We are a start-up selling flying demonstrations, and we need the first craft under our own display pilots this season. The product is a one-person electric multirotor, flown standing up with a bar to hold. We plan 40 a year.

It flies outdoors in light rain and gusts to 14 m/s, with ground crew close by, so a flat hand or a glancing boot must not reach a turning blade. The pilot boards by stepping over the craft's edge. Losing any one motor or any one battery must leave enough lift and control to land. Batteries are charged on chargers that we already own.

The maker is a metal shop that machines and welds. It has no composite lay-up, and we will not pay for moulds or dies at this volume.

| Target or limit | Value |
|---|---|
| Pilot | 80 kg |
| Empty mass, ready to fly | 174 kg at most |
| Hover time with that pilot | 0.18 h |
| Battery power in hover | 56 kW |
| Battery voltage, for our chargers | 88.8 V nominal |
| Footprint | 3.75 × 3.75 m at most |
| Standing surface above ground | 650 mm at most |
| One battery, lifted by one person | 25 kg at most |
| Pull on the hand bar, forward or sideways | 400 N |
| Step on the edge when boarding | 800 N |
| Stray foot beside the standing surface | 400 N |
| Bystander's push on the outer edge | 200 N |
| Touchdown | 0.5 m/s |
| Build cost | 60,000 euros at most |

# The design

**Lift after a failure, inside 3.75 m**

The failure clause settles the layout before anything else. Four single rotors cannot lose one and stay level, so I need more. Eight single rotors in a three-by-three grid, with the pilot in the middle, get 1.25 m each at the footprint limit. After guards that leaves rotors of about 1.05 m and 6.9 m² of disc. Four pairs, two rotors on one axis, give 6.8 m² with bought 58-inch (1,473 mm) propellers in only 3.39 m, and need four arms and four guards instead of eight. The pairs lose some efficiency because the lower rotor works in the upper one's wash. I accept that for half the welding.

I size the lift for 280 kg: the pilot plus 200 kg, which is what the pieces add up to before cables. That is already over the 174 kg asked, and I return to it in the check. Each pair hovers at 70 kg, or 687 N. Full thrust is about 1.62 times that, so I use 1,130 N a pair for strength.

Hover takes 27 N m a rotor at 2,310 rpm, and full thrust 45 N m at 2,950 rpm. A direct-drive outrunner, 170 mm across and rated 30 N m with a 55 N m peak, covers both on these figures, but not at the poorer rotor efficiency in the check. Gearing would allow a smaller motor but add eight gearboxes to keep dry. Two 6005 bearings carry each rotor; the one at the mount takes the thrust and the other slides on a wave spring.

**Four batteries, each feeding two opposite corners**

Two large batteries would exceed the 25 kg lift, and losing one would stop half the motors. I use four packs of 24 cells, 88.8 V and 32 Ah, 11.4 kWh in all. Each feeds the upper motor of one arm and the lower motor of the arm opposite. Those two turn in opposite senses, so a dead pack leaves both tilt and yaw balanced. Six rotors then give 1.62 × 6/8 = 1.22 times the weight. Holding level takes 27 × 8/6 = 36 N m each, above the rated 30, so this is a prompt landing and not a flight home.

Packs on top of the hub would be better protected, but 200 mm of pack over a hub whose top is at 499 mm puts the pilot above 700 mm. I hang them below, with their undersides 186 mm off the ground, and the standing surface comes to 580 mm. Each pack hangs by its aluminium shell on four M6 screws. Its end caps are printed nylon, since we have no moulds, and carry none of the cells' weight.

**Arms and hub**

An arm is an 80 × 3 mm tube in 6061. From the edge of its root clamp to the rotor axis is 895 mm, so full thrust bends it with 1,011 N m: 75 MPa on a 13,470 mm³ section, with a rise of about 7 mm. A 60 × 3 mm tube would hold at 139 MPa but rise 18 mm, too much beside turning blades. The larger tube also takes the power cables inside.

The arm's axis lies 25 mm above the middle of the motor pair. That leaves about 85 mm between the lower rotor's plane and the tube, against 35 mm above it. It is the right way round, because thrust bends the lower blades toward the arm and the upper ones away.

At the hub, milled 7075 clamp halves grip each arm in two saddles 160 mm apart, between two 4 mm 7075 plates. At the tip a milled mount and cradle close on the tube, and an M8 cross bolt sets the rotors upright.

**Keeping hands and boots off the blades**

Each pair sits in an octagonal cage 300 mm between hoops, 1,670 mm across. Blade tips pass the side braces by about 83 mm. Carbon tube would save mass, but a cage has 68 tube joints, and bonded lugs at every one would strain the cost aim. Notched 6061 tube, welded in a jig, suits this shop. Cord nets close most faces, as they let air and gusts through: 30 mm mesh at the sides, 50 mm above and below the rotors.

The upper spokes are crowned, which leaves about 60 mm over the blade tips at rest. A fixed spindle stands inside each motor's hollow shaft and holds the guard's hub, so the guard rises with the motor as the arm bends.

Wall thickness follows the feet. The hoop halves toward the hub are 3 mm for the boarding step, as 1.5 mm would see 114 MPa against 115 for 6061 as welded. The outer halves are 1 mm. The two spokes of each cage that lie beside the pilot are 20 × 3 mm where the rest are 16 × 1 mm; at 18 × 2 mm a stray foot would take them to the same limit. The guard hub is 30 mm tall, so that they can be welded all round.

The side braces are 18 × 1.5 mm. A bystander's push at the middle of a 12 × 1 mm brace would give 209 MPa at its welds. The side nets and front panels stand far enough out to clear them.

The pilot boards from the left, over a grooved aluminium bar of 520 × 80 × 10 mm. It lies on the two upper clamps of the seam between the left cages, with its top at 601 mm, and is left bright so that it stands out from the black tubes.

**One set of posts for hands and ground**

Four 25 × 3 mm posts in 7075 run from the skids through the hub to the bars, so the same tubes are legs and handlebar supports. With 400 N at 1,560 mm, two posts and no help from the rails, each sees 208 N m at the hub collar: 204 MPa, against about 500 for 7075. They are springy; acting alone they would give some 80 mm. Knee rails tie them fore and aft.

Rubber pads 20 mm thick sit under the posts. If they give 8 mm at 0.5 m/s, the mean force is 280 × (15.6 + 9.8) = 7.1 kN, or 1.8 kN a post. Under each seam between cages hangs a tube loop, 50 mm off the ground, which catches the craft after 4 to 5 degrees of tilt. I allow 1,000 N on one.

**Cables, building and service**

Power cables pass a clamp block at each side of the hub, run inside the arms and leave through grommets to latching plugs at the speed controllers. Two flight computers sit under the deck, each with its own data bus.

The hub is built round the arms first, then posts, skids, avionics, deck and bars. Motors and controllers follow. The welded cages slide over the finished motors, which pass between two stays in the inner face, and are clamped to the arms and to each other. The boarding tread goes on under the left seam's clamp screws. Packs go in from below, the outer ones first. Propellers enter lengthwise through a cage side, then the nets and panels go on, and the packs are plugged in last. A pack can be charged where it hangs.

**Check against the brief**

- Pilot, 80 kg: to be tested. On paper full thrust is 1.62 times 280 kg, but at the poorer rotor efficiency below, hover would take 33 N m a motor, above the rated 30. The rotors and mass below make it 33 × 1.1 × 1.07 = 39, so stronger motors and controllers must follow.
- Empty mass: missed, at 200 kg before cables. Aluminium is the main reason. I estimate 8 kg for the cables and some 12 for the changes below. No cure is cheap: would the buyer accept 220 kg, and the power to hover with it?
- Hover power: missed on paper, at 59 to 73 kW both now and with the changes below, and to be tested. 8 × 27 N m × 242 rad/s at 88 percent gives 59 kW. Ideal power is 35 kW, so this needs a rotor efficiency of 0.68, which is hopeful for stacked rotors; at 0.55 the draw is about 73 kW.
- Hover time: 0.18 h at 59 kW uses 93 percent of the packs. Keeping 15 percent back gives 9.8 minutes, so it is missed with a reserve, and by more at 73 kW. 64-inch rotors must use most of the spare 360 mm of footprint: 59 kW then falls to 53 and 73 to 66, but 300 kg with the pilot brings them back to 59 and 73. At 73 kW the reserve leaves only 7.9 minutes of the 10.8 asked. Heavier packs would raise the draw again, so cells with at least two fifths more energy at the same weight and voltage must be found, and shown to carry full thrust. Failing that, the time stays missed.
- Voltage: met, 88.8 V. The chargers' plug and current are still to be checked against the packs' 30 A charging sockets.
- Footprint: met, 3.39 m, and 3.70 m with the larger rotors.
- Standing surface: met, 580 mm.
- Battery lift: met, about 18 kg.
- Motor or battery lost: to be tested, for lift and control. On paper the lift is enough, but above rated torque. The stronger motors must hold 39 × 8/6 = 52 N m until the craft is down.
- Hand bar, 400 N: met for strength at 204 MPa when pulled at its middle or with both hands. A pull on one grip also twists the posts in their clamped fittings, by 400 × 0.21 / 2 = 42 N m each. The fittings' hold must be worked out; that and the bar's give are to be tested.
- Boarding step, 800 N: met on paper at the boarding tread. I estimate 114 × 375/597 = 72 MPa in the hoops under it, against 115 for 6061 as welded, and 79 on the wider cages. The tread itself sees 800 × 0.456 / 4 = 91 N m on 1,080 mm³, or 84 MPa, and has no welds. Missed on the 1 mm outer hoops, so the pilot must board over the tread. The buyer has yet to agree to that; otherwise those hoops must be made stronger.
- Stray foot, 400 N: met on paper by the spokes beside the deck, at 115 × 363/597 = 70 MPa, and 77 on the wider cages. The net between them is another matter, under hand and boot.
- Outer push, 200 N: met, at about 86 MPa on the hoops, and 95 on the wider cages, against 115. At the middle of a diagonal brace, 200 × 0.734 / 8 = 18 N m on 296 mm³ is 62 MPa at its welds.
- Hand and boot: the mesh stops a flat hand laid on it, but not a finger, so the crew must not touch a net before the blades stand still. Where an arm enters its cage, a gap 56 mm wide stays open at each side of the bracket, so a hand turned edgeways is missed there. Each inner net must reach the bracket, which takes the wider cages: on these, a pack's top corner stands in the gap. Beside the deck I estimate that the upper net meets the blades under 170 N in hover and only 45 N at full thrust, so the boot is missed there, and a leaning hand too. A rigid grating must replace the net there, tested with 400 N at full thrust. How far a hand or boot pushes in the other nets, of which the side ones hang 100 mm from the blade tips, must also be worked out and tested. The nets are no step while the rotors turn.
- Touchdown, rain and gusts: to be tested.
- Cost: not costed; the pieces must be priced before release. Welded tube, laser-cut sheet, printed covers and bought motor parts serve it.

One more weak spot: blades pass at 77 Hz in hover and 98 Hz at full thrust, while I estimate that the spokes ring at about 105 Hz. That margin is small, and larger rotors with longer spokes lower both figures. The new spokes must be sized to widen it, and it needs a run on the ground with the new cages.

**No pilot on these cages yet**

The larger rotors with their wider cages, the stronger motors and controllers, the better cells, the inner nets that reach the brackets and the gratings beside the deck are not in the model that follows, and all hold up its release. The rotors come first, since wider cages raise the tube stresses by about a tenth.

design.py (build123d, millimetres) builds the pieces and their assembly, and ends with product, the parts list, where each made piece names the folder of its shop programs. Its other words: bodies: what moves as one, the first standing still; joins: how the copies of a body hold; joints: a tree, each at 0 in the pose drawn; holds_by: the pair that keeps a setting, or hand, or load; cables: drawn only; order: each copy with the way it comes from, and how far; show: about six seconds of the product at work; carries: the load of its use; yearly: how many are made in a year; spec: the ratings, loads, sizes and flows of such a product; drives: what moves each axis; tools: tool points with their payload; balances: it walks, flies, swims or balances. Part 1 of 4:

FILE: design.py
"""Standing multirotor: eight rotors in four coaxial pairs, each pair in an octagonal cage. The front is toward -y."""
import math
from collections import namedtuple

from build123d import *


# ---- Layout
ROTOR_PITCH = 1700
ARM_R = ROTOR_PITCH / math.sqrt(2)
CAGE_Z, MOTOR_Z, ARM_Z = 425, 425, 450  # the middle of a cage, the middle of a pair of motors, the axis of an arm
ARM_RISE = ARM_Z - MOTOR_Z
ARM_ANGLES = {"front left": -135, "front right": -45, "rear right": 45, "rear left": 135}
PROP_GAP = 200  # at rest the upper blades pass the mount by 12 mm and the arm, at their tips, by 33 mm; thrust bends them away
PROP_PARK = [(90, -45), (-90, 45), (45, -90), (-45, 90)]  # how each pair's blades stand, from the arm
X, Y, Z = Vector(1, 0, 0), Vector(0, 1, 0), Vector(0, 0, 1)
ON_BASE = (Align.CENTER, Align.CENTER, Align.MIN)
FOUR = [(-1, -1), (1, -1), (1, 1), (-1, 1)]
PITCH = {3: 0.5, 4: 0.7, 5: 0.8, 6: 1, 6.35: 0.706, 8: 1.25, 12: 1, 16: 1, 25: 1.5}  # 6.35 is the SMA socket's 1/4-36; from 12 up they are fine threads
CLEAR = {3: 3.4, 4: 4.5, 5: 5.5, 6: 6.6, 8: 9}
EDGE_BREAK = 0.3
Bore = namedtuple("Bore", "at along d depth tap", defaults=[False])

# The walls are chosen for 6061 as welded (115 MPa): a loop takes 1000 N, a seam 800 N and a spoke beside the deck 400 N
CAGE_FLAT, CAGE_H = 835, 300
HOOP_D, HOOP_WALL, INNER_HOOP_WALL, HOOP_BEND = 20, 1, 3, 80
HALF_FACE = math.radians(22.5)
CORNER_R = (CAGE_FLAT - HOOP_BEND) / math.cos(HALF_FACE) + HOOP_BEND
CORNERS = [22.5 + 45 * k for k in range(8)]
DECK_CORNERS = CORNERS[3:5]
UPRIGHT_D, UPRIGHT_WALL, UPRIGHT_HORN, WELD_VENT = 18, 1.5, 7.5, 2.5  # the vent lets hot air out of a tube that is welded shut
# Held fast at hoop and hub, the spokes ring at 105 Hz and more; the blades pass at 77 to 98 Hz
STRUT_D, STRUT_WALL, SPOKE_HORN = 16, 1, 6
SPOKE_OUT = (HOOP_D - STRUT_D) / 2  # the spokes end flush with the top and the bottom of the cage
DECK_SPOKE_D, DECK_SPOKE_WALL = 20, 3
SPOKE_ROOT, SPOKE_NOTCH, NOTCH_D = 42, CORNER_R - 0.3, HOOP_D + 0.5  # the notches sit on the hoop's bends
# The upper spokes run out flat and curve gently down to the hoop. The guard's hub rises with the motor:
# the blade tips clear the spokes by 62 mm at rest, 45 mm in hover and 32 mm at full thrust; the deck spokes reach 4 mm lower
CROWN_KNEE, CROWN_SLOPE, CROWN_BEND = 750, math.radians(9), 1200
CROWN_H = (SPOKE_NOTCH - CROWN_KNEE) * math.tan(CROWN_SLOPE)
GUARD_HUB_H, GUARD_HUB_WALL, GUARD_HUB_BOSS = 30, 3, 32
GUARD_COLLAR_H, GUARD_COLLAR_W, GUARD_SLIT, GUARD_RELIEF, GUARD_PINCH_X = 11, 18, 3, 2, 9.5
GUARD_HUB_Z = (CAGE_H / 2 + SPOKE_OUT + CROWN_H + CAGE_Z - MOTOR_Z, CAGE_H / 2 + SPOKE_OUT + MOTOR_Z - CAGE_Z)  # above and below the motors' middle
SPINDLE_D, SPINDLE_THREAD, SPINDLE_OVER, SPINDLE_HOLE = 12, 15, 22, 4
SPINDLE_WAIST, WAIST_BLEND, WAIST_FOOT, WAIST_HEAD = 6.5, 15, 27, 38
BRACE_D, BRACE_WALL, BRACE_RISE, BRACE_HORN = 18, 1.5, 260, 5.5  # a push of 200 N at its middle gives 62 MPa
BRACE_SPAN, BRACE_PLANE = 2 * CORNER_R * math.sin(HALF_FACE), CORNER_R * math.cos(HALF_FACE)
BRACE_LEN, BRACE_SLOPE = math.hypot(BRACE_SPAN, BRACE_RISE), math.atan2(BRACE_RISE, BRACE_SPAN)
BRACED_FACES = [-90, -45, 0, 45, 90, 135]
# Two stays brace the inner face from its lower corners to the hanger; the motors pass between them
STAY_D, STAY_PLANE, STAY_TOP, STAY_FOOT, STAY_HORN = 12, 831.5, 40, 132, 7
STAY_SPAN, STAY_RISE = BRACE_SPAN / 2 - STAY_TOP, CAGE_H / 2 + STAY_FOOT
STAY_LEN, STAY_SLOPE = math.hypot(STAY_SPAN, STAY_RISE), math.atan2(STAY_RISE, STAY_SPAN)
OPEN_FACES = [-90, -45, 0, 45, 90]
SIDE_MESH, SIDE_CORD, GUARD_MESH, CORD = 30, 2, 50, 1.2  # in the rotors' wash the net is wider and thinner
KNOT_BITE, NET_MARGIN, GUARD_MARGIN, LACINGS = 0.25, 15, 21, (300, 600)
GUARD_TIES, SIDE_TIES, INNER_TIES = (-280, -100, 100, 280), (-300, -160, 0, 160, 300), (-110, 110)
SIDE_NET_W, SIDE_NET_OUT, INNER_NET_W, INNER_NET_AT, INNER_NET_OUT = 660, 3, 260, 200, 3.5  # the side nets lie outside the braces
PANEL_W, PANEL_T, PANEL_TIES, PANEL_HOLE, PANEL_EDGE, PANEL_GAP = 620, 2, (-260, 0, 260), 6, 8, 2
PANEL_PITCH, PANEL_DIAMOND, PANEL_GRID, PANEL_OUT = 58, 35, (10, 4), 4.5
HOOP_GAP = ROTOR_PITCH - 2 * CAGE_FLAT
HOOP_CLAMP_W, HOOP_CLAMP_H, HOOP_CLAMP_T, SPLIT = 56, 16, 20, 0.5
STEP_L, STEP_W, STEP_T, STEP_SEAT = 520, 80, 10, 4  # the boarding tread, and what is left under its sunk screws
LOOP_W, LOOP_Z, LOOP_D, LOOP_WALL, LOOP_BEND = 456, 60, 20, 1.5, 80
PLUG_FLANGE, PLUG_LEN, PLUG_D = 2, 26, 16.9
LOOP_TOP = CAGE_Z - CAGE_H / 2 - HOOP_CLAMP_H - PLUG_FLANGE
HANGER_T, HANGER_RING, HANGER_W, HANGER_LUG, HANGER_SLIT = 16, 96, 28, (64, 30), 5
HANGER_WINDOW, HANGER_WEB, CAP_LEN, CAP_H, CAP_SCREW = 14, 7, 44, 14, 16
HANGER_HOOPS = [CAGE_Z - ARM_Z + s * CAGE_H / 2 for s in (1, -1)]  # from the arm's axis

# ---- Arms and hub
ARM_D, ARM_WALL, ARM_LEN, ARM_TIP, TIP_BOLT_X, CROSS_HOLE, LEAD_IN = 80, 3, 970, 112, -148, 8.2, 0.5
ARM_ROOT = ARM_R - ARM_TIP - ARM_LEN
GROMMET_X, GROMMET_HOLE, GROMMET_BORE, LIP_W, LIP_T = -500, 34, 30, 2, 1.5
BUSH_T, BUSH_GRIP, BUSH_WINDOW, BUSH_BAR = 10, 0.6, 68, 14
HUB_H, PLATE_T, PLATE_X, PLATE_Y, PLATE_R, PLATE_WINDOW, PLATE_BORE, PLATE_BAY = 90, 4, 280, 325, 310, (110, 44), 140, (205, 220)
HUB_FLOOR, HUB_TOP = ARM_Z - HUB_H / 2, ARM_Z + HUB_H / 2 + PLATE_T
SADDLE_R, SADDLE_W, SADDLE_T, ROOT_WAIST, ROOT_WINDOW, ROOT_BOLT = (135, 295), 124, 24, 90, 82, 51
ROOT_MIDDLE, ROOT_SPAN = sum(SADDLE_R) / 2, SADDLE_R[1] - SADDLE_R[0]
ROOT_BOLTS = [(r, s * ROOT_BOLT) for r in SADDLE_R for s in (-1, 1)] + [(SADDLE_R[0], 0)]  # the last is the cross bolt
MOUNT_H, MOUNT_W, MOUNT_TAIL, MOUNT_NECK, MOUNT_NOSE, MOUNT_NOSE_R = 25, 116, 186, 90, 95, 18
MOUNT_WALL, MOUNT_FLOOR, MOUNT_FLANGE, BALL_R = 4, 6, 12, 8
MOUNT_POCKET_END, MOUNT_BOSS, PILOT_SEAT, NUT_ROOM = 72, 50, 3, (42, 12)
DRAIN_D, DRAIN_X = 5, 16  # lets out the rain that runs down the upper motor's hollow shaft
MOUNT_STEP, MOUNT_STEP_GAP = 103, 3  # behind the motors the split between the two halves steps up to the arm's axis
TAIL_SCREWS, NOSE_SCREWS = [(x, s * 50) for x in (-174, -122) for s in (-1, 1)], [(MOUNT_NOSE, s * 9) for s in (-1, 1)]
HUMP_R, HUMP_TOP = ARM_D / 2 + MOUNT_WALL, 18
CRADLE_SHELVES = [(0, HUMP_R, 130), (28, 34, ARM_TIP), (42, SPLIT + MOUNT_FLANGE, ARM_TIP)]  # beside and below the arm's axis, and where each ends

# ---- Motor, from the face of its mount
MOTOR_D, PILOT_D, PILOT_H, FLANGE_T = 170, 54, 2.5, 5
STATOR_BORE, STATOR_D, STACK_Z, STACK_H, SLOTS, POLES, AIR_GAP = 100, 158, 14, 30, 36, 40, 0.5
STACK_TOP, YOKE_BORE, YOKE_OVER, COIL_OVER = STACK_Z + STACK_H, 164, (4, 6), 6
BEARING_BORE, BEARING_D, BEARING_W, BEARING_LAND, BEARING_SHOULDER = 25, 47, 12, 32, 42  # ball bearing 6005, clearance C3
HOUSING_R, JOURNAL_R = BEARING_D / 2 + 0.005, BEARING_BORE / 2 + 0.005  # H7 and k5
# The bearing at the mount is held between base and mount and takes the thrust; the other slides in its seat on a wave spring
BEARING_Z, WAVE_GAP = (-PILOT_SEAT, STACK_TOP - BEARING_W), 2
LOCK_NUT_D, LOCK_NUT_FACE, LOCK_NUT_H = 38, 32, 7  # KM5
BASE_SHOULDER, BASE_PCD, BASE_THREAD = 108, 78, 13
CORE_VENT, FLANGE_VENT, BELL_VENT = (38.5, 13, 46, 4), (67, 20, 20, 8), (59, 26, 24, 6)  # radius, width, arc, count
BELL_RIM, BELL_BORE, BELL_UNDER, BELL_TOP, BELL_BOSS = STACK_TOP + YOKE_OVER[1], 156, 53, 58, 80
PROP_D, PROP_HUB_H, PROP_BORE, PROP_PCD = 1473, 24, 20, 44  # 58 x 20 inch
PROP_SEAT = PROP_GAP / 2 - MOUNT_H - PROP_HUB_H / 2
SHAFT_FLANGE_D, SHAFT_FLANGE_T, SHAFT_COLLAR, SPIGOT_H, SHAFT_BORE = 58, 7.5, 30, 10, 15
SHAFT_FOOT, SHAFT_THREAD, DISC_D, DISC_T = -11, 9.5, 64, 4
BLADE = [(24, 54, 0, 22), (70, 58, 7, 21), (130, 80, 15, 17), (200, 106, 14.5, 15), (280, 116, 13, 13), (380, 110, 11.5, 11),
         (500, 90, 9, 8.5), (620, 66, 7.5, 6), (695, 46, 6.5, 4), (PROP_D / 2, 20, 6.5, 1.8)]  # radius, chord, angle, thickness

# ---- Speed controller, from the back of its lid
ESC_X, ESC_L, ESC_W, ESC_LID, ESC_DEEP, ESC_FLOOR, ESC_WALL = -330, 170, 76, 2, 24, 4, 4
ESC_DECK = ESC_LID + ESC_DEEP + ESC_FLOOR
FIN_H, FIN_T, FIN_PITCH, FINS = 14, 2, 7, 20
ESC_SCREW, ESC_PORT_Z, ESC_NOTCH, ESC_BOSS = (77, 30), 12, (38, 20), (12, 9)
ESC_SHROUD, ESC_PLUG = 12, 32
ESC_IN, ESC_OUT = {"minus": 11, "plus": -2, "signal": -13}, (-12, 0, 12)
ESC_COLLAR_W, ESC_COLLAR_RING, ESC_COLLAR_T, BOND = 96, 90, 8, 0.3
ARM_CABLE, PHASE_CABLE, DATA_CABLE, THIN_CABLE, COAX, WIRE = 9, 7, 5, 4, 3, 2
LANE, LANE_Z = 14, {"minus": -8, "plus": 2, "signal": 10}  # where the cables lie inside an arm
NEAR_LANES, SIGNAL_LANE = {"minus": (13, 8), "plus": (13, 19)}, (11, 28)  # where they enter it; each pair crosses the hub at a height of its own
FAR_LANES = {-1: {"minus": (-22, -17), "plus": (-12, -17)}, 1: {"minus": (-12, -7), "plus": (-22, -7)}}
CLAMP_X, CLAMP, CLAMP_SCREW = 225, (20, 104, 76), 45  # the block that grips the packs' cables at each side of the hub
CLAMP_WAYS, CLAMP_ROWS, CLAMP_SIGNAL = {"minus": 20, "plus": 34}, {"near": 13, "far": -12}, 7
POCKET_R = 5.5

# ---- Posts, bars and skids
POST_X, POST_Y, POST_D, POST_WALL = 82, 290, 25, 3
BAR_Z, BAR_LEN, BAR_D, BAR_WALL, GRIP_D, GRIP_LEN = 1560, 540, 22, 3, 32, 120  # 22 mm, the seat of common grips
RAIL_Z, RAIL_WALL = 920, 2
SKID_Z, SKID_LEN, SKID_D, SKID_WALL, SKID_TIE_X, TIE_WALL = 40, 870, 30, 2, 412, 1.5
PAD_T, FOOT_D, FOOT_LEN = 20, 40, 13  # the pads give 8 mm in a touchdown at 0.5 m/s
Tee = namedtuple("Tee", "through stem body")
BAR_TEE, RAIL_TEE, SKID_TEE = Tee(BAR_D, POST_D, 36), Tee(POST_D, BAR_D, 36), Tee(SKID_D, POST_D, 42)
TEE_CROWN, TEE_WEB, TEE_SOCKET, TEE_SLIT, TEE_SEAT = 5, 12, 30, 2, 9
POST_FOOT, POST_HEAD = SKID_Z + SKID_D / 2 + TEE_WEB, BAR_Z - BAR_D / 2 - TEE_WEB
POST_PORTS, POST_PORT_D, POST_PORT_BORE = (ARM_Z - 10, 1450), 12, 9
COLLAR_D, COLLAR_H, COLLAR_LUG, COLLAR_SCREW, COLLAR_SLIT = 38, 20, (29, 20), 21, 3
SLEEVE_D, SLEEVE_BORE, SLEEVE_H, SLEEVE_SPIGOT = 32, POST_D + 0.1, 35, (28, 3.5)  # between the hub and each lower collar
SLEEVE_Z = HUB_FLOOR - PLATE_T - SLEEVE_H
PIN_D, PIN_LEN = 6, 36  # the lower collar stands on it
PIN_Z = SLEEVE_Z - COLLAR_H - PIN_D / 2

# ---- Deck and avionics
DECK_Z, DECK_W, DECK_T, TREAD_T = 580, 500, 3, 3
TOE_H, TOE_LEN, TOE_BEND, TOE_CORNER = 45, 440, 4, 15
PILLAR_D, PILLAR_H = 16, DECK_Z - TREAD_T - DECK_T - HUB_TOP
PILLARS = [(160 * i, 130 * j) for i, j in FOUR] + [(0, -200), (0, 200)]
FC_X, FC_W, FC_L, FC_H, FC_WALL, FC_LEDGE, DAMPER, DAMPER_Y = 170, 57, 107, 40, 3, 10, (50, 25, 10), 35
FC_LID_SCREW, FC_BOARD, FC_BOARD_SCREW, FC_PORT_Z, FC_SMA = (23, 48), (48, 80), (20, 35), 24, (8, 26)
FC_LEDGE_AT, FC_SOCKETS = (16.5, 31.5), {"bus": (-18.5, -18), "link": (10, -23)}
FC_VENT = 2  # the barometer breathes through the floor, sheltered between the dampers
PCB_T, LINK_BOARD, LINK_SCREW, LINK_LIFT, PLUG_H = 1.6, (100, 130), (44, 59), 6, 7
LINK_Z = HUB_TOP + LINK_LIFT
LINK_X, DROP_X, DROP_SLOT = 30, 60, (12, 130)  # the interface board's two rows of sockets, and where their leads go down through the plate
LINK_SOCKETS = {"front right upper": (1, -26), "front right lower": (1, -36), "rear right upper": (1, 36), "rear right lower": (1, 26),
                "front left upper": (-1, -36), "front left lower": (-1, -26), "rear left upper": (-1, 26), "rear left lower": (-1, 36),
                "right inner pack": (1, -16), "right outer pack": (1, 16), "left inner pack": (-1, 16), "left outer pack": (-1, -16),
                "right lamp": (1, -46), "left lamp": (-1, -46), "right console": (1, -56), "left console": (-1, -56), "radar": (1, 46), "mast": (-1, 46)}  # side, y
HOOD, HOOD_WALL, HOOD_SCREW, HOOD_LUG, GASKET_T, GASKET_SQUEEZE = (140, 144, 48), 2, (50, 79), (12, 8), 3, 0.5
ANTENNA_X, ANTENNA_Y, ANTENNA_STUD, WHIP_H = 20, -282, 13, 250
MAST_X, MAST_W, MAST_D, MAST_H, MAST_HEAD, MAST_PORT = 47, 20, 8, 160, (18, 50), (42, -7)
RADAR, RADAR_Y, RADAR_SCREW, RADAR_PORT, RADAR_PORT_D = (70, 70, 16), -390, 28, (0, -305), 20  # ahead of the packs and the skid
LAMP_X, LAMP_Y, LAMP_Z, LAMP_D, LAMP_LEN, LENS_D, LENS_T = 150, -330, 470, 40, 20, 36, 2
LAMP_FLOOR, LAMP_BOARD_D, LAMP_BOARD_SCREW, LAMP_TAB, LAMP_SCREWS = 11, 32, 11, (24, 72, 8), (54, 66)
CONSOLE, CONSOLE_Y, CONSOLE_DROP, CONSOLE_PANEL_T, CONSOLE_SCREW = (116, 70, 60), 52, 44, 3, (52, 29)
CONSOLE_RING, CONSOLE_EAR, CONSOLE_PORT, DISPLAY, SWITCH_X = (32, 60), (30, 16), 44, (44, 28), 38
CONSOLE_BOARD, CONSOLE_BOARD_SCREW, CONSOLE_BOARD_Z = (64, 60), (28.5, 26.5), 11 - CONSOLE_DROP
CONSOLE_SOCKETS = {"bus": (27.5, 0), "stick": (27.5, -15), "switches": (27.5, 15), "unit": (12, -25)}  # on the right; the left mirrors them
CONSOLE_SCREW_X, WASHER_T = 15, 0.8
POD_X, POD_W, POD_Y, STICK_AT, STICK_BALL, STICK_SWING = 126, 34, 32, (0, 30, 8), 14, 20

# ---- Batteries: their block narrows downward. Each of its four packs has its own switchgear
PACK_L, PACK_W, PACK_H, PACK_T, PACK_CORNER, PACK_SLANT, PACK_PITCH = 450, 110, 200, 2, 3, 20, 120
PACK_EAVE = PACK_H * math.tan(math.radians(PACK_SLANT))  # the shell's slanted ends stand out over the caps and shelter the plugs
PACK_YS = [(k - 1.5) * PACK_PITCH for k in range(4)]
# A pack hangs by its aluminium shell on four M6 screws; at 9 g each takes 380 N
RACK, RACK_X, RACK_LEN, HANG_Y, RACK_PIN_LEN, HANG_WASHER = 15, 268, 460, 41, 24, (6.4, 18, 1.6)
RACK_BOLTS = [(s * RACK_X, y) for s in (-1, 1) for y in (-156, -40, 40, 156)]
RACK_Z = HUB_FLOOR - PLATE_T - RACK
PACK_Z = RACK_Z - PACK_H
PACK_CAP_T, PACK_CAP_WALL, PACK_CAP_PLAY, PACK_RIM, PACK_POST, PACK_SCREW_Z = 15, 4, 0.2, 3, 8, (75, 125)
CELLS, CELL_T, CELL_W, CELL_H, LINER_T = 24, 14, 104, 194, 1.5
END_LINER, SWELL, LINER_SUNK = (70, 70, 14), 24, 2  # two soft foam blocks press on the stack and let it grow by 4 percent
CELL_Z = (PACK_H - CELL_H) / 2
STACK_START = PACK_CAP_WALL + SWELL - PACK_L / 2
STACK_MIDDLE, STACK_END = STACK_START + CELLS * CELL_T / 2, STACK_START + CELLS * CELL_T
BAY = PACK_L / 2 - STACK_END
# In a cap, x runs across the pack, y up and z outward from its face
SOCKET, SOCKET_X, SOCKET_Y, SOCKET_FLANGE, SOCKET_SCREW, PIN_Y, CONTACT_D, PLUG_OUT = (28, 52, 45), 19, 72, 2.5, 31, 12, 10, 44
PLUG_WAYS = {"minus": 18, "plus": 29, "signal": 38}  # how far out from the socket each cable leaves the plug's top
PLUG_RISE = {"minus": 50, "plus": 36, "signal": 24}  # and how far it rises before it turns outward
CHARGE_Y, CHARGE_D, CHARGE_DEEP, VENT_Y = 22, 16, 26, 40
TERMINAL_Z, TERMINAL_D, TERMINAL_THREAD, BUS_W, BUS_T, BLADE_T = -58, 16, 15, 20, 3, 2
FUSE_SPAN, SHUNT_SPAN, CONTACTOR_D, CONTACTOR_STUD, CONTACTOR_EAR, EAR_Z = 51, 40, 56, 14, (25, 22), -12
PLUS_BAR_Y, MINUS_BAR_Y = SOCKET_Y + PIN_Y + FUSE_SPAN, SOCKET_Y - PIN_Y
CONTACTOR_Y = PLUS_BAR_Y + CONTACTOR_STUD
STRAP_YS, STRAP_X, STRAP_BOLT_Z = (MINUS_BAR_Y - SHUNT_SPAN, CONTACTOR_Y + CONTACTOR_STUD), 30, 10 - BAY
PACK_LANES = (-PACK_PITCH, -69, 69, PACK_PITCH)  # where each pack slides in, clear of the cages and the loops


# ---------------------------------------------------------------- shared features
def bores(rows):
    """Cuts each hole into the part in hand. A tapped hole has three pitches of core hole under its thread."""
    for at, along, d, depth, tap in rows:
        with Locations(Plane(at, z_dir=along)):
            Cylinder(d / 2, depth, align=ON_BASE, mode=Mode.SUBTRACT)
            if tap:
                Cylinder(round(d - PITCH[d], 1) / 2, depth + 3 * PITCH[d], align=ON_BASE, mode=Mode.SUBTRACT)


def lead_in(at, along, d):
    """Chamfers the mouth of a bore in the part in hand."""
    with Locations(Plane(at, z_dir=along)):
        Cone(d / 2 + LEAD_IN, d / 2, LEAD_IN, align=ON_BASE, mode=Mode.SUBTRACT)


def turned(profile):
    """A part revolved about Z from its half section (r, z)."""
    with BuildPart() as part:
        with BuildSketch(Plane.XZ):
            Polygon(*profile, align=None)
        revolve(axis=Axis.Z)
    return part.part


def tube(d, wall, start, end, holes=()):
    """A length of round tube along X."""
    with BuildPart() as part:
        with BuildSketch(Plane.YZ.offset(start)):
            Circle(d / 2)
            Circle(d / 2 - wall, mode=Mode.SUBTRACT)
        extrude(amount=end - start)
        bores(holes)
    return part.part


def bent_tube(d, wall, corners, radius, holes=()):
    with BuildPart() as part:
        with BuildLine() as path:
            FilletPolyline(*corners, radius=radius)
        with BuildSketch(Plane(corners[0], z_dir=Vector(corners[1]) - Vector(corners[0]))):
            Circle(d / 2)
            Circle(d / 2 - wall, mode=Mode.SUBTRACT)
        sweep(path=path.line)
        bores(holes)
    return part.part


def ring(bore, d, length):
    with BuildPart() as part:
        Cylinder(d / 2, length, align=ON_BASE)
        Cylinder(bore / 2, length, align=ON_BASE, mode=Mode.SUBTRACT)
    return part.part


def pad(length, width, thickness):
    with BuildPart() as part:
        with BuildSketch():
            RectangleRounded(length, width, 3)
        extrude(amount=thickness)
    return part.part


def strip(corners, thickness, radius):
    """The section of a folded sheet, from the corners of its middle line."""
    with BuildSketch() as sketch:
        with BuildLine():
            FilletPolyline(*corners, radius=radius + thickness / 2)
        trace(line_width=thickness)
    return sketch.sketch


def vents(radius, width, arc, count):
    """A ring of kidney-shaped openings."""
    with BuildSketch() as sketch:
        for k in range(count):
            with BuildLine(mode=Mode.PRIVATE) as middle:
                CenterArc((0, 0), radius, 360 * k / count - arc / 2, arc)
            SlotArc(middle.wire(), width)
    return sketch.sketch


def cut_corners(x, y, r, corner):
    """A rectangle, x and y to each side, whose corners are cut off square to the arms at r."""
    reach = r * math.sqrt(2)
    with BuildSketch() as sketch:
        Polygon(*[(i * px, j * py) for i, j in FOUR for px, py in [(x, reach - x), (reach - y, y)][::i * j]], align=None)
        fillet(sketch.vertices(), corner)
    return sketch.sketch


def crossed_pocket(length, width, boss):
    """A milled pocket that leaves a rectangular boss in each corner."""
    with BuildSketch() as sketch:
        RectangleRounded(length, width - 2 * boss[1], POCKET_R)
        RectangleRounded(length - 2 * boss[0], width, POCKET_R)
    return sketch.sketch


def corners_of(size):
    return [(i * size[0], j * size[1]) for i, j in FOUR]


def turn_xy(x, y, angle):
    cos, sin = math.cos(math.radians(angle)), math.sin(math.radians(angle))
    return x * cos - y * sin, x * sin + y * cos


def on_circle(pcd, count=4, start=45):
    return [(pcd / 2 * math.cos(a), pcd / 2 * math.sin(a)) for a in (math.radians(start + 360 * k / count) for k in range(count))]


# ---------------------------------------------------------------- cage
HOOP_PATH = [(0, -CAGE_FLAT, 0), *[(x, y, 0) for x, y in on_circle(2 * CAGE_FLAT / math.cos(HALF_FACE), 8, -67.5)[:4]], (0, CAGE_FLAT, 0)]
HOOP_VENT = Bore((40, -CAGE_FLAT, -HOOP_D / 2), Z, WELD_VENT, 3)
LOOP_PATH = [(-LOOP_W / 2, 0, LOOP_TOP - LOOP_Z), (-LOOP_W / 2, 0, 0), (LOOP_W / 2, 0, 0), (LOOP_W / 2, 0, LOOP_TOP - LOOP_Z)]
BRACE_NOTCH = Vector(math.sin(BRACE_SLOPE), 0, math.cos(BRACE_SLOPE))
STAY_UP, STAY_ALONG = Vector(math.sin(STAY_SLOPE), 0, math.cos(STAY_SLOPE)), Vector(math.cos(STAY_SLOPE), 0, -math.sin(STAY_SLOPE))
POST_PIN = Bore((PIN_Z, POST_D / 2, 0), -Y, PIN_D, POST_D)


def crown(d):
    """The corners of an upper spoke, and its notch and vent; z = 0 is the hoop's middle."""
    seat = (HOOP_D - d) / 2
    end = (SPOKE_NOTCH - SPOKE_HORN * math.cos(CROWN_SLOPE), 0, seat + SPOKE_HORN * math.sin(CROWN_SLOPE))
    holes = [Bore((SPOKE_NOTCH, -d, 0), Y, NOTCH_D + (d - STRUT_D) / 10, 2 * d), Bore((SPOKE_ROOT + 20, 0, seat + CROWN_H - d / 2), Z, WELD_VENT, 4)]
    return [(SPOKE_ROOT, 0, seat + CROWN_H), (CROWN_KNEE, 0, seat + CROWN_H), end], holes


def stay(hand):
    """It runs from the upright at x = 0 to the upper hoop; neither lies quite in its plane."""
    notches = [Bore(Y * hand * (BRACE_PLANE - STAY_PLANE) - STAY_UP * UPRIGHT_D, STAY_UP, UPRIGHT_D, 2 * UPRIGHT_D),
               Bore(X * STAY_LEN + Y * hand * (CAGE_FLAT - STAY_PLANE) - STAY_ALONG * 1.5 * HOOP_D, STAY_ALONG, HOOP_D, 3 * HOOP_D)]
    return STAY_D, STRUT_WALL, STAY_HORN, STAY_LEN - STAY_HORN, [Bore((STAY_LEN / 2, 0, -STAY_D / 2), Z, WELD_VENT, 3), *notches]


TUBES = {  # diameter, wall, from, to, holes and notches
    "Lower spoke": (STRUT_D, STRUT_WALL, SPOKE_ROOT, SPOKE_NOTCH - SPOKE_HORN,
                    [Bore((SPOKE_NOTCH, -STRUT_D / 2, SPOKE_OUT), Y, NOTCH_D, STRUT_D), Bore((SPOKE_ROOT + 20, 0, -STRUT_D / 2), Z, WELD_VENT, 3)]),
    "Upright": (UPRIGHT_D, UPRIGHT_WALL, UPRIGHT_HORN - CAGE_H / 2, CAGE_H / 2 - UPRIGHT_HORN,
                [Bore((0, 0, UPRIGHT_D / 2), -Z, WELD_VENT, 3), *[Bore((s * CAGE_H / 2, -UPRIGHT_D / 2, 0), Y, NOTCH_D, UPRIGHT_D) for s in (-1, 1)]]),
    "Brace": (BRACE_D, BRACE_WALL, BRACE_HORN - BRACE_LEN / 2, BRACE_LEN / 2 - BRACE_HORN,
              [Bore((0, 0, -BRACE_D / 2), Z, WELD_VENT, 3), *[Bore(X * s * BRACE_LEN / 2 - BRACE_NOTCH * BRACE_D, BRACE_NOTCH, UPRIGHT_D, 2 * BRACE_D) for s in (-1, 1)]]),
    "Left stay": stay(-1), "Right stay": stay(1),
    "Arm": (ARM_D, ARM_WALL, ARM_ROOT, ARM_ROOT + ARM_LEN,
            [*[Bore((r, 0, ARM_D / 2), -Z, CROSS_HOLE, ARM_D) for r in (SADDLE_R[0], ARM_R + TIP_BOLT_X)],
             *[Bore((ARM_R + GROMMET_X, s * ARM_D / 2, 0), Y * -s, GROMMET_HOLE, 12) for s in (-1, 1)]]),
    "Post": (POST_D, POST_WALL, POST_FOOT, POST_HEAD, [POST_PIN]),
    "Wired post": (POST_D, POST_WALL, POST_FOOT, POST_HEAD, [*[Bore((z, POST_D / 2, 0), -Y, POST_PORT_D, 6) for z in POST_PORTS], POST_PIN]),
    "Handlebar": (BAR_D, BAR_WALL, -BAR_LEN / 2, BAR_LEN / 2, []),
    "Knee rail": (BAR_D, RAIL_WALL, POST_D / 2 + TEE_WEB - POST_Y, POST_Y - POST_D / 2 - TEE_WEB, []),
    "Skid bar": (SKID_D, SKID_WALL, -SKID_LEN / 2, SKID_LEN / 2, []),
    "Skid tie": (POST_D, TIE_WALL, SKID_D / 2 + TEE_WEB - POST_Y, POST_Y - SKID_D / 2 - TEE_WEB, []),
}


def make_hoop_half():
    return bent_tube(HOOP_D, HOOP_WALL, HOOP_PATH, HOOP_BEND, [HOOP_VENT])


def make_inner_hoop_half():
    """The half toward the hub, which carries the cage and the loops."""
    return bent_tube(HOOP_D, INNER_HOOP_WALL, HOOP_PATH, HOOP_BEND, [HOOP_VENT])


def make_lower_spoke():
    return tube(*TUBES["Lower spoke"])


def make_upper_spoke():
    corners, holes = crown(STRUT_D)
    return bent_tube(STRUT_D, STRUT_WALL, corners, CROWN_BEND, holes)


def make_deck_spoke():
    """The two upper spokes of a cage that lie beside the pilot's feet."""
    corners, holes = crown(DECK_SPOKE_D)
    beside_upright = Bore((CORNER_R, 0, 0), -Z, UPRIGHT_D + 0.5, HOOP_D)
    return bent_tube(DECK_SPOKE_D, DECK_SPOKE_WALL, corners, CROWN_BEND, [*holes, beside_upright])


def make_upright():
    return tube(*TUBES["Upright"])


def make_brace():
    return tube(*TUBES["Brace"])


def make_left_stay():
    return tube(*TUBES["Left stay"])


def make_right_stay():
    return tube(*TUBES["Right stay"])


def guard_hub_windows():
    with BuildSketch() as sketch:
        RegularPolygon(SPOKE_ROOT - GUARD_HUB_WALL, 8, major_radius=False)
        Circle(GUARD_HUB_BOSS / 2, mode=Mode.SUBTRACT)
        with PolarLocations(0, len(CORNERS), CORNERS[0]):
            Rectangle(SPOKE_ROOT, GUARD_HUB_WALL, align=(Align.MIN, Align.CENTER), mode=Mode.SUBTRACT)
        fillet([v for v in sketch.vertices() if math.hypot(v.X, v.Y) > GUARD_HUB_BOSS], POCKET_R)
        fillet([v for v in sketch.vertices() if math.hypot(v.X, v.Y) < GUARD_HUB_BOSS / 2 + 0.01], POCKET_R - 0.2)
    return sketch.sketch


GUARD_PINCH_Z = -(GUARD_HUB_H + GUARD_COLLAR_H + GUARD_RELIEF) / 2
GUARD_PINCH_HOLES = [Bore((GUARD_PINCH_X, GUARD_COLLAR_W / 2, GUARD_PINCH_Z), -Y, CLEAR[4], GUARD_COLLAR_W / 2),
                     Bore((GUARD_PINCH_X, -GUARD_COLLAR_W / 2, GUARD_PINCH_Z), Y, 4, (GUARD_COLLAR_W - GUARD_SLIT) / 2, True)]


def guard_collar():
    with BuildSketch() as sketch:
        Circle(GUARD_HUB_BOSS / 2)
        Rectangle(2 * GUARD_HUB_BOSS, GUARD_COLLAR_W, mode=Mode.INTERSECT)
    return sketch.sketch


def make_guard_hub():
    """A spoke is welded to each flat, in line with a web; the propeller's screws are reached through the windows.
    Toward the motor stands a slit collar, whose jaws a saw cut frees: it grips the spindle at whatever height the welded cage has."""
    with BuildPart() as part:
        with BuildSketch():
            RegularPolygon(SPOKE_ROOT, 8, major_radius=False)
            add(guard_hub_windows(), mode=Mode.SUBTRACT)
        extrude(amount=GUARD_HUB_H / 2, both=True)
        with BuildSketch(Plane.XY.offset(-GUARD_HUB_H / 2)):
            add(guard_collar())
            Rectangle(GUARD_HUB_BOSS, GUARD_SLIT, align=(Align.MIN, Align.CENTER), mode=Mode.SUBTRACT)
        extrude(amount=-GUARD_COLLAR_H)
        with Locations((0, 0, -GUARD_HUB_H / 2)):
            Box(GUARD_HUB_BOSS, GUARD_HUB_BOSS, GUARD_RELIEF, align=(Align.MIN, Align.CENTER, Align.MAX), mode=Mode.SUBTRACT)
        bores([Bore((0, 0, GUARD_HUB_H / 2), -Z, SPINDLE_D, GUARD_HUB_H + GUARD_COLLAR_H), *GUARD_PINCH_HOLES])
    return part.part


def spindle_profile(hub_z):
    r, top = SPINDLE_D / 2, hub_z + SPINDLE_OVER
    return [(r - 0.8, SPLIT), (r, SPLIT + 0.8), (r, top - 0.8), (r - 0.8, top)]


def spindle_waist(hub_z):
    return WAIST_FOOT, hub_z - WAIST_HEAD


def spindle_hole(hub_z):
    """For the bar that screws it in."""
    return Bore((SPINDLE_D / 2, 0, hub_z + SPINDLE_OVER - SPINDLE_HOLE), -X, SPINDLE_HOLE, SPINDLE_D)


def spindle(hub_z):
    """Stands still in the motor's hollow shaft, screwed into the mount, and carries the guard's hub.
    Its waist bends when the motor tilts against the cage, which spares the thread."""
    profile, (low, high) = spindle_profile(hub_z), spindle_waist(hub_z)
    with BuildPart() as part:
        add(turned([(0, SPLIT), *profile, (0, profile[-1][1])]))
        with BuildSketch(Plane.XZ):
            with Locations((SPINDLE_WAIST / 2 + WAIST_BLEND, (low + high) / 2)):
                SlotCenterToCenter(high - low, 2 * WAIST_BLEND, rotation=90)
        revolve(axis=Axis.Z, mode=Mode.SUBTRACT)
        bores([spindle_hole(hub_z)])
    return part.part


def make_upper_spindle():
    return spindle(GUARD_HUB_Z[0])


def make_lower_spindle():
    return spindle(GUARD_HUB_Z[1])


def netting(mesh, cord, sides, border, height=lambda x, y: 0):
    """A flat face of diamond mesh. sides: (angle, distance) of each edge; border: its corners."""
    step, half, openings = mesh / math.sqrt(2), (mesh - cord) / math.sqrt(2), []
    count = round(max(math.hypot(*corner) for corner in border) / step) + 2
    for x, y in [(i * step, j * step) for i in range(-count, count + 1) for j in range(-count, count + 1) if (i + j) % 2 == 0]:
        cell = [(x + half, y), (x, y + half), (x - half, y), (x, y - half)]
        for angle, distance in sides:
            out = [px * math.cos(math.radians(angle)) + py * math.sin(math.radians(angle)) - distance + cord for px, py in cell]
            kept = []
            for p, q, a, b in zip(cell, cell[1:] + cell[:1], out, out[1:] + out[:1]):
                kept += [p] * (a <= 0) + ([(p[0] + (q[0] - p[0]) * a / (a - b), p[1] + (q[1] - p[1]) * a / (a - b))] if a * b < 0 else [])
            cell = kept
        if abs(sum(p[0] * q[1] - q[0] * p[1] for p, q in zip(cell, cell[1:] + cell[:1]))) / 2 > 2 * mesh:
            openings.append(cell)
    outer, *inner = [Wire.make_polygon([(x, y, height(x, y)) for x, y in corners]) for corners in (border, *openings)]
    return Face(outer, inner)


def net_tie(d, tail):
    """A turn of cord round a tube that runs along Y, with a tail to the point (x, z) in the net."""
    with BuildPart() as part:
        with BuildSketch(Plane.XZ):
            Circle(d / 2 + CORD * 0.8)
            SlotCenterPoint((tail[0] / 2, tail[1] / 2), tail, CORD * 0.8)
            Circle(d / 2 - KNOT_BITE, mode=Mode.SUBTRACT)
        extrude(amount=CORD / 2, both=True)
    return part.part


NET_FLAT, NET_HOLE = CAGE_FLAT - GUARD_MARGIN, SPOKE_ROOT + 8


def sector(k, inner, outer):
    """The sides and the corners of a strip between two spokes."""
    corners = [turn_xy(flat, s * flat * math.tan(HALF_FACE), 45 * k) for flat, s in ((inner, -1), (outer, -1), (outer, 1), (inner, 1))]
    return [(45 * k, outer), (45 * k + 180, -inner), (45 * k + 112.5, 0), (45 * k - 112.5, 0)], corners


def guard_net(spans, height, spoke_ds):
    """Lies on the spokes, and is tied to them and to the hoop."""
    tie = net_tie(HOOP_D, (-GUARD_MARGIN - 0.5, height(NET_FLAT, 0) + CORD / 2))
    lacing = {d: Pos(0, 0, height(0, 0) - d / 2) * Rot(0, 0, 90) * net_tie(d, (0, (d + CORD) / 2)) for d in spoke_ds}
    first, *others = [Solid.extrude(netting(GUARD_MESH, CORD, *sector(k, *span), height), Z * CORD) for k in range(8) for span in spans]
    return first.fuse(*others, *[Rot(0, 0, 45 * k) * Pos(CAGE_FLAT, y, 0) * tie for k in range(8) for y in GUARD_TIES],
                      *[Rot(0, 0, a) * Pos(r, 0, 0) * lacing[d] for a, d in zip(CORNERS, spoke_ds) for r in LACINGS])


def make_lower_net():
    return guard_net([(NET_HOLE, NET_FLAT)], lambda x, y: HOOP_D / 2, [STRUT_D] * 8)


def make_upper_net():
    """A flat middle, and eight strips that slope down with the spokes."""
    knee = (CROWN_KNEE + DECK_SPOKE_D / 2 * math.tan(CROWN_SLOPE / 2)) * math.cos(HALF_FACE)

    def height(x, y):
        beyond = max(0, *[turn_xy(x, y, 45 * k)[0] - knee for k in range(8)])
        return HOOP_D / 2 + CROWN_H - beyond / math.cos(HALF_FACE) * math.tan(CROWN_SLOPE)

    return guard_net([(NET_HOLE, knee), (knee, NET_FLAT)], height, [DECK_SPOKE_D if a in DECK_CORNERS else STRUT_D for a in CORNERS])


def wall_net(width, ties, out=0):
    """Closes one side of a cage, tied to both hoops."""
    high, tie = CAGE_H / 2 - NET_MARGIN, net_tie(HOOP_D, (out + SIDE_CORD / 2, -NET_MARGIN - 0.5))
    face = netting(SIDE_MESH, SIDE_CORD, [(0, width / 2), (90, high), (180, width / 2), (270, high)], corners_of((width / 2, high)))
    turns = [Rot(a, 0, 0) * Pos(0, y, CAGE_H / 2) * tie for a in (0, 180) for y in ties]
    return Solid.extrude(Plane.YZ.offset(out) * face, X * SIDE_CORD).fuse(*turns)


def make_side_net():
    return wall_net(SIDE_NET_W, SIDE_TIES, SIDE_NET_OUT)


def make_inner_net():
    """It lies outside the stay."""
    return wall_net(INNER_NET_W, INNER_TIES, INNER_NET_OUT)


def panel_outline():
    high = CAGE_H - HOOP_D - 2 * PANEL_GAP
    with BuildSketch() as sketch:
        RectangleRounded(PANEL_W, high, 15)
        with Locations(*[(x, s * (high / 2 - PANEL_EDGE)) for x in PANEL_TIES for s in (-1, 1)]):
            Circle(PANEL_HOLE / 2, mode=Mode.SUBTRACT)
    return sketch.sketch


def make_rim_panel():
    """On the left front corner; pierced, so that the wind goes through it."""
    with BuildPart() as part:
        with BuildSketch(Plane.XY.offset(-PANEL_T / 2)):
            add(panel_outline())
            for less in (0, 1):
                with GridLocations(PANEL_PITCH, PANEL_PITCH, PANEL_GRID[0] - less, PANEL_GRID[1] - less):
                    Rectangle(PANEL_DIAMOND, PANEL_DIAMOND, rotation=45, mode=Mode.SUBTRACT)
        extrude(amount=PANEL_T)
    return part.part


def make_closed_panel():
    """On the right front corner."""
    with BuildPart() as part:
        with BuildSketch(Plane.XY.offset(-PANEL_T / 2)):
            add(panel_outline())
        extrude(amount=PANEL_T)
    return part.part


def make_cable_tie():
    """Round a hoop that runs along Y and through the hole in the panel's edge."""
    with BuildPart() as part:
        for thick, mode in ((1, Mode.ADD), (0, Mode.SUBTRACT)):
            with BuildSketch(Plane.XZ):
                Circle(HOOP_D / 2 + thick)
                Polygon((-9 - thick, -4.4), (PANEL_OUT - 2 - thick / 2, -17.4 - thick), (PANEL_OUT + 2 + thick / 2, -17.4 - thick), (9 + thick, -4.4), align=None)
            extrude(amount=1.5, both=True, mode=mode)
    return part.part


HOOP_CLAMP_HOLES = [Bore((0, HOOP_CLAMP_H, 0), -Y, CLEAR[6], HOOP_CLAMP_H)]


def make_hoop_clamp():
    """Two of these and one screw grip the hoops of two cages."""
    with BuildPart() as part:
        with BuildSketch(Plane.XY.offset(-HOOP_CLAMP_T / 2)) as side:
            with Locations((0, SPLIT)):
                Rectangle(HOOP_CLAMP_W, HOOP_CLAMP_H - SPLIT, align=(Align.CENTER, Align.MIN))
            fillet(side.vertices().group_by(Axis.Y)[-1], HOOP_D / 2 + 2)
            with Locations((-HOOP_GAP / 2, 0), (HOOP_GAP / 2, 0)):
                Circle(HOOP_D / 2, mode=Mode.SUBTRACT)
        extrude(amount=HOOP_CLAMP_T)
        bores(HOOP_CLAMP_HOLES)
    return part.part


def make_boarding_tread():
    """Lies on the upper clamps of the left seam, under their screws. Grooves across it give the boot a grip."""
    with BuildPart() as part:
        add(pad(STEP_L, STEP_W, STEP_T))
        with BuildSketch(Plane.XY.offset(STEP_T)):
            with GridLocations(20, 0, 20, 1):
                Rectangle(3, STEP_W + 2)
        extrude(amount=-1, mode=Mode.SUBTRACT)
        bores([Bore((s * LOOP_W / 2, 0, STEP_T), -Z, d, deep) for s in (-1, 1) for d, deep in ((CLEAR[6], STEP_T), (11, STEP_T - STEP_SEAT))])
    return part.part


def make_loop():
    """An outrigger under the edge where two cages meet."""
    return bent_tube(LOOP_D, LOOP_WALL, LOOP_PATH, LOOP_BEND)


LOOP_PLUG = [(PLUG_D / 2 - 0.5, -PLUG_LEN), (PLUG_D / 2, 0.5 - PLUG_LEN), (PLUG_D / 2, 0), (LOOP_D / 2, 0), (LOOP_D / 2, PLUG_FLANGE)]
LOOP_PLUG_HOLE = Bore((0, 0, PLUG_FLANGE), -Z, 6, 16, True)


def make_loop_plug():
    with BuildPart() as part:
        add(turned([(0, -PLUG_LEN), *LOOP_PLUG, (0, PLUG_FLANGE)]))
        bores([LOOP_PLUG_HOLE])
    return part.part


HANGER_PINCH = (ARM_D / 2 + HANGER_LUG[0]) / 2 + 4
HANGER_CAP_HOLES = [Bore((0, y + s * CAP_SCREW, -SPLIT), -Z, 5, HANGER_T, True) for y in HANGER_HOOPS for s in (-1, 1)]
HANGER_PINCH_HOLES = [Bore((HANGER_PINCH, HANGER_LUG[1] / 2, -SPLIT - HANGER_T / 2), -Y, CLEAR[6], HANGER_LUG[1] / 2),
                      Bore((HANGER_PINCH, -HANGER_LUG[1] / 2, -SPLIT - HANGER_T / 2), Y, 6, HANGER_LUG[1] / 2 - HANGER_SLIT / 2, True)]


def make_cage_hanger():
    """Clamps on the arm and carries both hoops of the cage's inner side."""
    with BuildPart() as part:
        with BuildSketch(Plane.XY.offset(-SPLIT)) as outline:
            Circle(HANGER_RING / 2)
            with Locations((0, CAGE_Z - ARM_Z)):
                RectangleRounded(HANGER_W, CAGE_H + CAP_LEN + 2, 5)
            Rectangle(*HANGER_LUG, align=(Align.MIN, Align.CENTER))
            fillet([v for v in outline.vertices() if abs(math.hypot(v.X, v.Y) - HANGER_RING / 2) < 0.01 and abs(v.Y) > 1], 7)
            Circle(ARM_D / 2, mode=Mode.SUBTRACT)
            Rectangle(HANGER_LUG[0], HANGER_SLIT, align=(Align.MIN, Align.CENTER), mode=Mode.SUBTRACT)
            for y in HANGER_HOOPS:
                near, far = HANGER_RING / 2 + HANGER_WEB, abs(y) - CAP_LEN / 2 - HANGER_WEB
                with Locations((0, math.copysign((near + far) / 2, y))):
                    SlotOverall(far - near, HANGER_WINDOW, rotation=90, mode=Mode.SUBTRACT)
        extrude(amount=-HANGER_T)
        lead_in((0, 0, -SPLIT - HANGER_T), Z, ARM_D)
        bores([Bore((-HANGER_W, y, 0), X, HOOP_D, 2 * HANGER_W) for y in HANGER_HOOPS])
        bores(HANGER_CAP_HOLES + HANGER_PINCH_HOLES)
    return part.part


HOOP_CAP_HOLES = [Bore((s * CAP_SCREW, CAP_H, 0), -Y, CLEAR[5], CAP_H) for s in (-1, 1)]


def make_hoop_cap():
    with BuildPart() as part:
        with BuildSketch(Plane.XY.offset(-HOOP_CLAMP_T / 2)) as side:
            with Locations((0, SPLIT)):
                Rectangle(CAP_LEN, CAP_H - SPLIT, align=(Align.CENTER, Align.MIN))
            fillet(side.vertices().group_by(Axis.Y)[-1], 1.5)
            Circle(HOOP_D / 2, mode=Mode.SUBTRACT)
        extrude(amount=HOOP_CLAMP_T)
        bores(HOOP_CAP_HOLES)
    return part.part


# ---------------------------------------------------------------- hub and arms
POSTS = corners_of((POST_X, POST_Y))
COLLAR_SCREWS = corners_of((POST_X - COLLAR_SCREW, POST_Y))
CLAMP_SCREWS = corners_of((CLAMP_X, CLAMP_SCREW))
RADAR_SCREWS = [(s * RADAR_SCREW, RADAR_Y) for s in (-1, 1)]
ANTENNAS = [(s * ANTENNA_X, ANTENNA_Y) for s in (1, -1)]
LAMP_FIXINGS = [(s * LAMP_X, LAMP_Y + y) for s in (-1, 1) for y in LAMP_SCREWS]
UPPER_PLATE_TAPS = [Bore((x, y, PLATE_T), -Z, d, PLATE_T, True) for d, spots in ((3, corners_of(LINK_SCREW)), (4, LAMP_FIXINGS + corners_of(HOOD_SCREW))) for x, y in spots]


def hub_plate(post_hole):
    """What both hub plates share: the outline, and the holes for root bolts, posts and collars."""
    with BuildSketch() as sketch:
        add(cut_corners(PLATE_X, PLATE_Y, PLATE_R, 20))
        with Locations(*[turn_xy(r, y, a) for a in ARM_ANGLES.values() for r, y in ROOT_BOLTS]):
            Circle(8.4 / 2, mode=Mode.SUBTRACT)
        with Locations(*POSTS):
            Circle(post_hole / 2, mode=Mode.SUBTRACT)
        with Locations(*COLLAR_SCREWS):
            Circle(CLEAR[6] / 2, mode=Mode.SUBTRACT)
    return sketch.sketch


def make_lower_plate():
    """A tongue at the front carries the radar."""
    with BuildPart() as part:
        with BuildSketch() as outline:
            add(hub_plate(SLEEVE_SPIGOT[0] + 0.2))
            with Locations((0, -PLATE_Y)):
                Rectangle(RADAR[0], RADAR[1] / 2 - RADAR_Y - PLATE_Y, align=(Align.CENTER, Align.MAX))
            fillet([v for v in outline.vertices() if v.Y < 1 - PLATE_Y and abs(v.X) < RADAR[0]], 8)
            Circle(PLATE_BORE / 2, mode=Mode.SUBTRACT)
            with PolarLocations(ROOT_MIDDLE, 4, 45):
                SlotOverall(*PLATE_WINDOW, mode=Mode.SUBTRACT)
            with Locations(RADAR_PORT):
                Circle(RADAR_PORT_D / 2, mode=Mode.SUBTRACT)
            with Locations(*RADAR_SCREWS):
                Circle(CLEAR[3] / 2, mode=Mode.SUBTRACT)
            with Locations(*CLAMP_SCREWS):
                Circle(CLEAR[5] / 2, mode=Mode.SUBTRACT)
            with Locations(*RACK_BOLTS):
                Circle(CLEAR[6] / 2, mode=Mode.SUBTRACT)
        extrude(amount=PLATE_T)
    return part.part


def make_upper_plate():
    """A hand reaches the cable clamps through its two bays; the interface board's leads come up through the slots."""
    with BuildPart() as part:
        with BuildSketch() as outline:
            add(hub_plate(POST_D + 0.5))
            with Locations((-PLATE_X, 0), (PLATE_X, 0)):
                RectangleRounded(2 * (PLATE_X - PLATE_BAY[0]), PLATE_BAY[1], 20, mode=Mode.SUBTRACT)
            fillet([v for v in outline.vertices() if abs(v.X) > PLATE_X - 1 and abs(v.Y) < PLATE_BAY[1] / 2 + 1], 5)
            with Locations((-DROP_X, 0), (DROP_X, 0)):
                SlotOverall(*DROP_SLOT[::-1], rotation=90, mode=Mode.SUBTRACT)
            with Locations(*PILLARS, *ANTENNAS):
                Circle(CLEAR[6] / 2, mode=Mode.SUBTRACT)
        extrude(amount=PLATE_T)
        bores(UPPER_PLATE_TAPS)
    return part.part


ROOT_HOLES = [(r - ROOT_MIDDLE, y) for r, y in ROOT_BOLTS]

def root_outline():
    with BuildSketch() as sketch:
        with GridLocations(ROOT_SPAN, 0, 2, 1):
            RectangleRounded(SADDLE_T, SADDLE_W, 3)
        Rectangle(ROOT_SPAN, ROOT_WAIST)
        fillet([v for v in sketch.vertices() if abs(abs(v.Y) - ROOT_WAIST / 2) < 0.01], BALL_R + 1)
    return sketch.sketch


def root_window():
    with BuildSketch() as sketch:
        RectangleRounded(ROOT_SPAN - SADDLE_T, ROOT_WINDOW, BALL_R + 1)
    return sketch.sketch


def make_root_clamp():
    """One half: two saddles, and two webs that pass the arm's moment to the hub plates. Turned over it is the other half."""
    with BuildPart() as part:
        extrude(Pos(0, 0, SPLIT) * root_outline(), amount=HUB_H / 2 - SPLIT, dir=Z)
        extrude(root_window(), amount=HUB_H / 2, dir=Z, mode=Mode.SUBTRACT)
        bores([Bore((-ROOT_SPAN, 0, 0), X, ARM_D, 2 * ROOT_SPAN), *[Bore((x, y, 0), Z, CROSS_HOLE, HUB_H / 2) for x, y in ROOT_HOLES]])
    return part.part


def make_arm():
    return tube(*TUBES["Arm"])


def make_arm_bush():
    """Pressed into the arm's mouth, it keeps the cables off the sawn edge and the cross bolt."""
    with BuildPart() as part:
        with BuildSketch() as section:
            Circle((ARM_D + BUSH_GRIP) / 2 - ARM_WALL)
            Circle(BUSH_WINDOW / 2, mode=Mode.SUBTRACT)
            Rectangle(BUSH_BAR, BUSH_WINDOW + 1)
            fillet([v for v in section.vertices() if abs(abs(v.X) - BUSH_BAR / 2) < 0.01], 3)
        extrude(amount=BUSH_T)
    return part.part


CLAMP_HOLES = [*[(s * y, z, ARM_CABLE) for s in (-1, 1) for y in CLAMP_WAYS.values() for z in CLAMP_ROWS.values()],
               *[(s * CLAMP_SIGNAL, CLAMP_ROWS["near"], THIN_CABLE) for s in (-1, 1)]]


def make_cable_clamp():
    """Three layers with rubber liners, drawn together by two screws of its own."""
    with BuildPart() as part:
        add(pad(*CLAMP))
        with Locations((0, -CLAMP_SCREW, CLAMP[2]), (0, CLAMP_SCREW, CLAMP[2])):
            Cylinder(4.25, 5, align=ON_BASE)
        bores([Bore((-CLAMP[0] / 2, y, HUB_H / 2 + z), X, d, CLAMP[0]) for y, z, d in CLAMP_HOLES])
        bores([Bore((0, s * CLAMP_SCREW, 0), Z, 5, 10) for s in (-1, 1)])
    return part.part


def tube_grommet(d, wall, hole, bore):
    """As it sits in the wall of a tube along X, on the side toward +Y."""
    with BuildPart() as part:
        add(tube(d + 2 * LIP_T, wall + 2 * LIP_T, -hole, hole))
        with Locations(Plane((0, 0, 0), z_dir=Y)):
            Cylinder(hole / 2 + LIP_W, d, align=ON_BASE, mode=Mode.INTERSECT)
        add(tube(d, wall, -hole, hole, [Bore((0, 0, 0), Y, hole, d)]), mode=Mode.SUBTRACT)
        bores([Bore((0, 0, 0), Y, bore, d)])
    return part.part


def make_grommet():
    return tube_grommet(ARM_D, ARM_WALL, GROMMET_HOLE, GROMMET_BORE)


def make_post_grommet():
    return tube_grommet(POST_D, POST_WALL, POST_PORT_D, POST_PORT_BORE)


def make_plate_grommet():
    r, lip, top = RADAR_PORT_D / 2, RADAR_PORT_D / 2 + LIP_W, PLATE_T + LIP_T
    return turned([(r - LIP_W, -LIP_T), (lip, -LIP_T), (lip, 0), (r, 0), (r, PLATE_T), (lip, PLATE_T), (lip, top), (r - LIP_W, top)])


TAIL_SEAT = ARM_RISE + SPLIT + MOUNT_FLANGE
NOSE_TAPS = [Bore((x, y, 0), Z, 6, 16, True) for x, y in NOSE_SCREWS]
TAIL_TAPS = [Bore((x, y, SPLIT - ARM_RISE), Z, 6, MOUNT_FLANGE, True) for x, y in TAIL_SCREWS]


def mount_outline():
    with BuildSketch() as sketch:
        Circle(MOUNT_W / 2)
        with Locations((MOUNT_NOSE, 0)):
            Circle(MOUNT_NOSE_R)
        slant = math.degrees(math.acos((MOUNT_W / 2 - MOUNT_NOSE_R) / MOUNT_NOSE))
        (x0, y0), (x1, y1) = turn_xy(MOUNT_W / 2, 0, slant), turn_xy(MOUNT_NOSE_R, 0, slant)
        Polygon((x0, -y0), (MOUNT_NOSE + x1, -y1), (MOUNT_NOSE + x1, y1), (x0, y0), align=None)
        Rectangle(MOUNT_TAIL, MOUNT_W, align=(Align.MAX, Align.CENTER))
    return sketch.sketch


def mount_pocket():
    with BuildSketch() as sketch:
        add(mount_outline())
        offset(amount=-MOUNT_WALL)
        with Locations((-MOUNT_NECK, 0)):
            Rectangle(MOUNT_NECK + MOUNT_POCKET_END, MOUNT_W, align=(Align.MIN, Align.CENTER), mode=Mode.INTERSECT)
        fillet(sketch.vertices().group_by(Axis.X)[0] + sketch.vertices().group_by(Axis.X)[-1], BALL_R + 1)
        Circle(MOUNT_BOSS / 2, mode=Mode.SUBTRACT)
    return sketch.sketch


def mount_half(blank, arm_z):
    """What both halves have: the arm's saddle, the pocket and the motor's seat. They meet only at the nose."""
    with BuildPart() as part:
        add(blank)
        with BuildSketch(Plane.XY.offset(arm_z)) as saddle:
            with Locations((-MOUNT_TAIL, 0)):
                Rectangle(MOUNT_TAIL - ARM_TIP + BALL_R, ARM_D / 2, align=Align.MIN)
            fillet(saddle.vertices().group_by(Axis.X)[-1].sort_by(Axis.Y)[-1], BALL_R)
        revolve(axis=Axis((0, 0, arm_z), X), mode=Mode.SUBTRACT)
        with Locations((-MOUNT_STEP - MOUNT_STEP_GAP, 0, 0)):
            Box(MOUNT_STEP + MOUNT_STEP_GAP + MOUNT_POCKET_END, MOUNT_W, SPLIT, align=(Align.MIN, Align.CENTER, Align.MIN), mode=Mode.SUBTRACT)
        extrude(mount_pocket(), amount=MOUNT_H - MOUNT_FLOOR, mode=Mode.SUBTRACT)
        extrude(vents(*CORE_VENT), amount=MOUNT_H, dir=Z, mode=Mode.SUBTRACT)
        bores([Bore((0, 0, MOUNT_H), -Z, d, deep) for d, deep in ((PILOT_D, PILOT_SEAT), NUT_ROOM, (SPINDLE_D, MOUNT_H))])
        bores([Bore((TIP_BOLT_X, 0, arm_z), Z, CROSS_HOLE, HUMP_R), *[Bore((x, y, 0), Z, CLEAR[6], MOUNT_H) for x, y in on_circle(BASE_PCD)]])
    return part.part
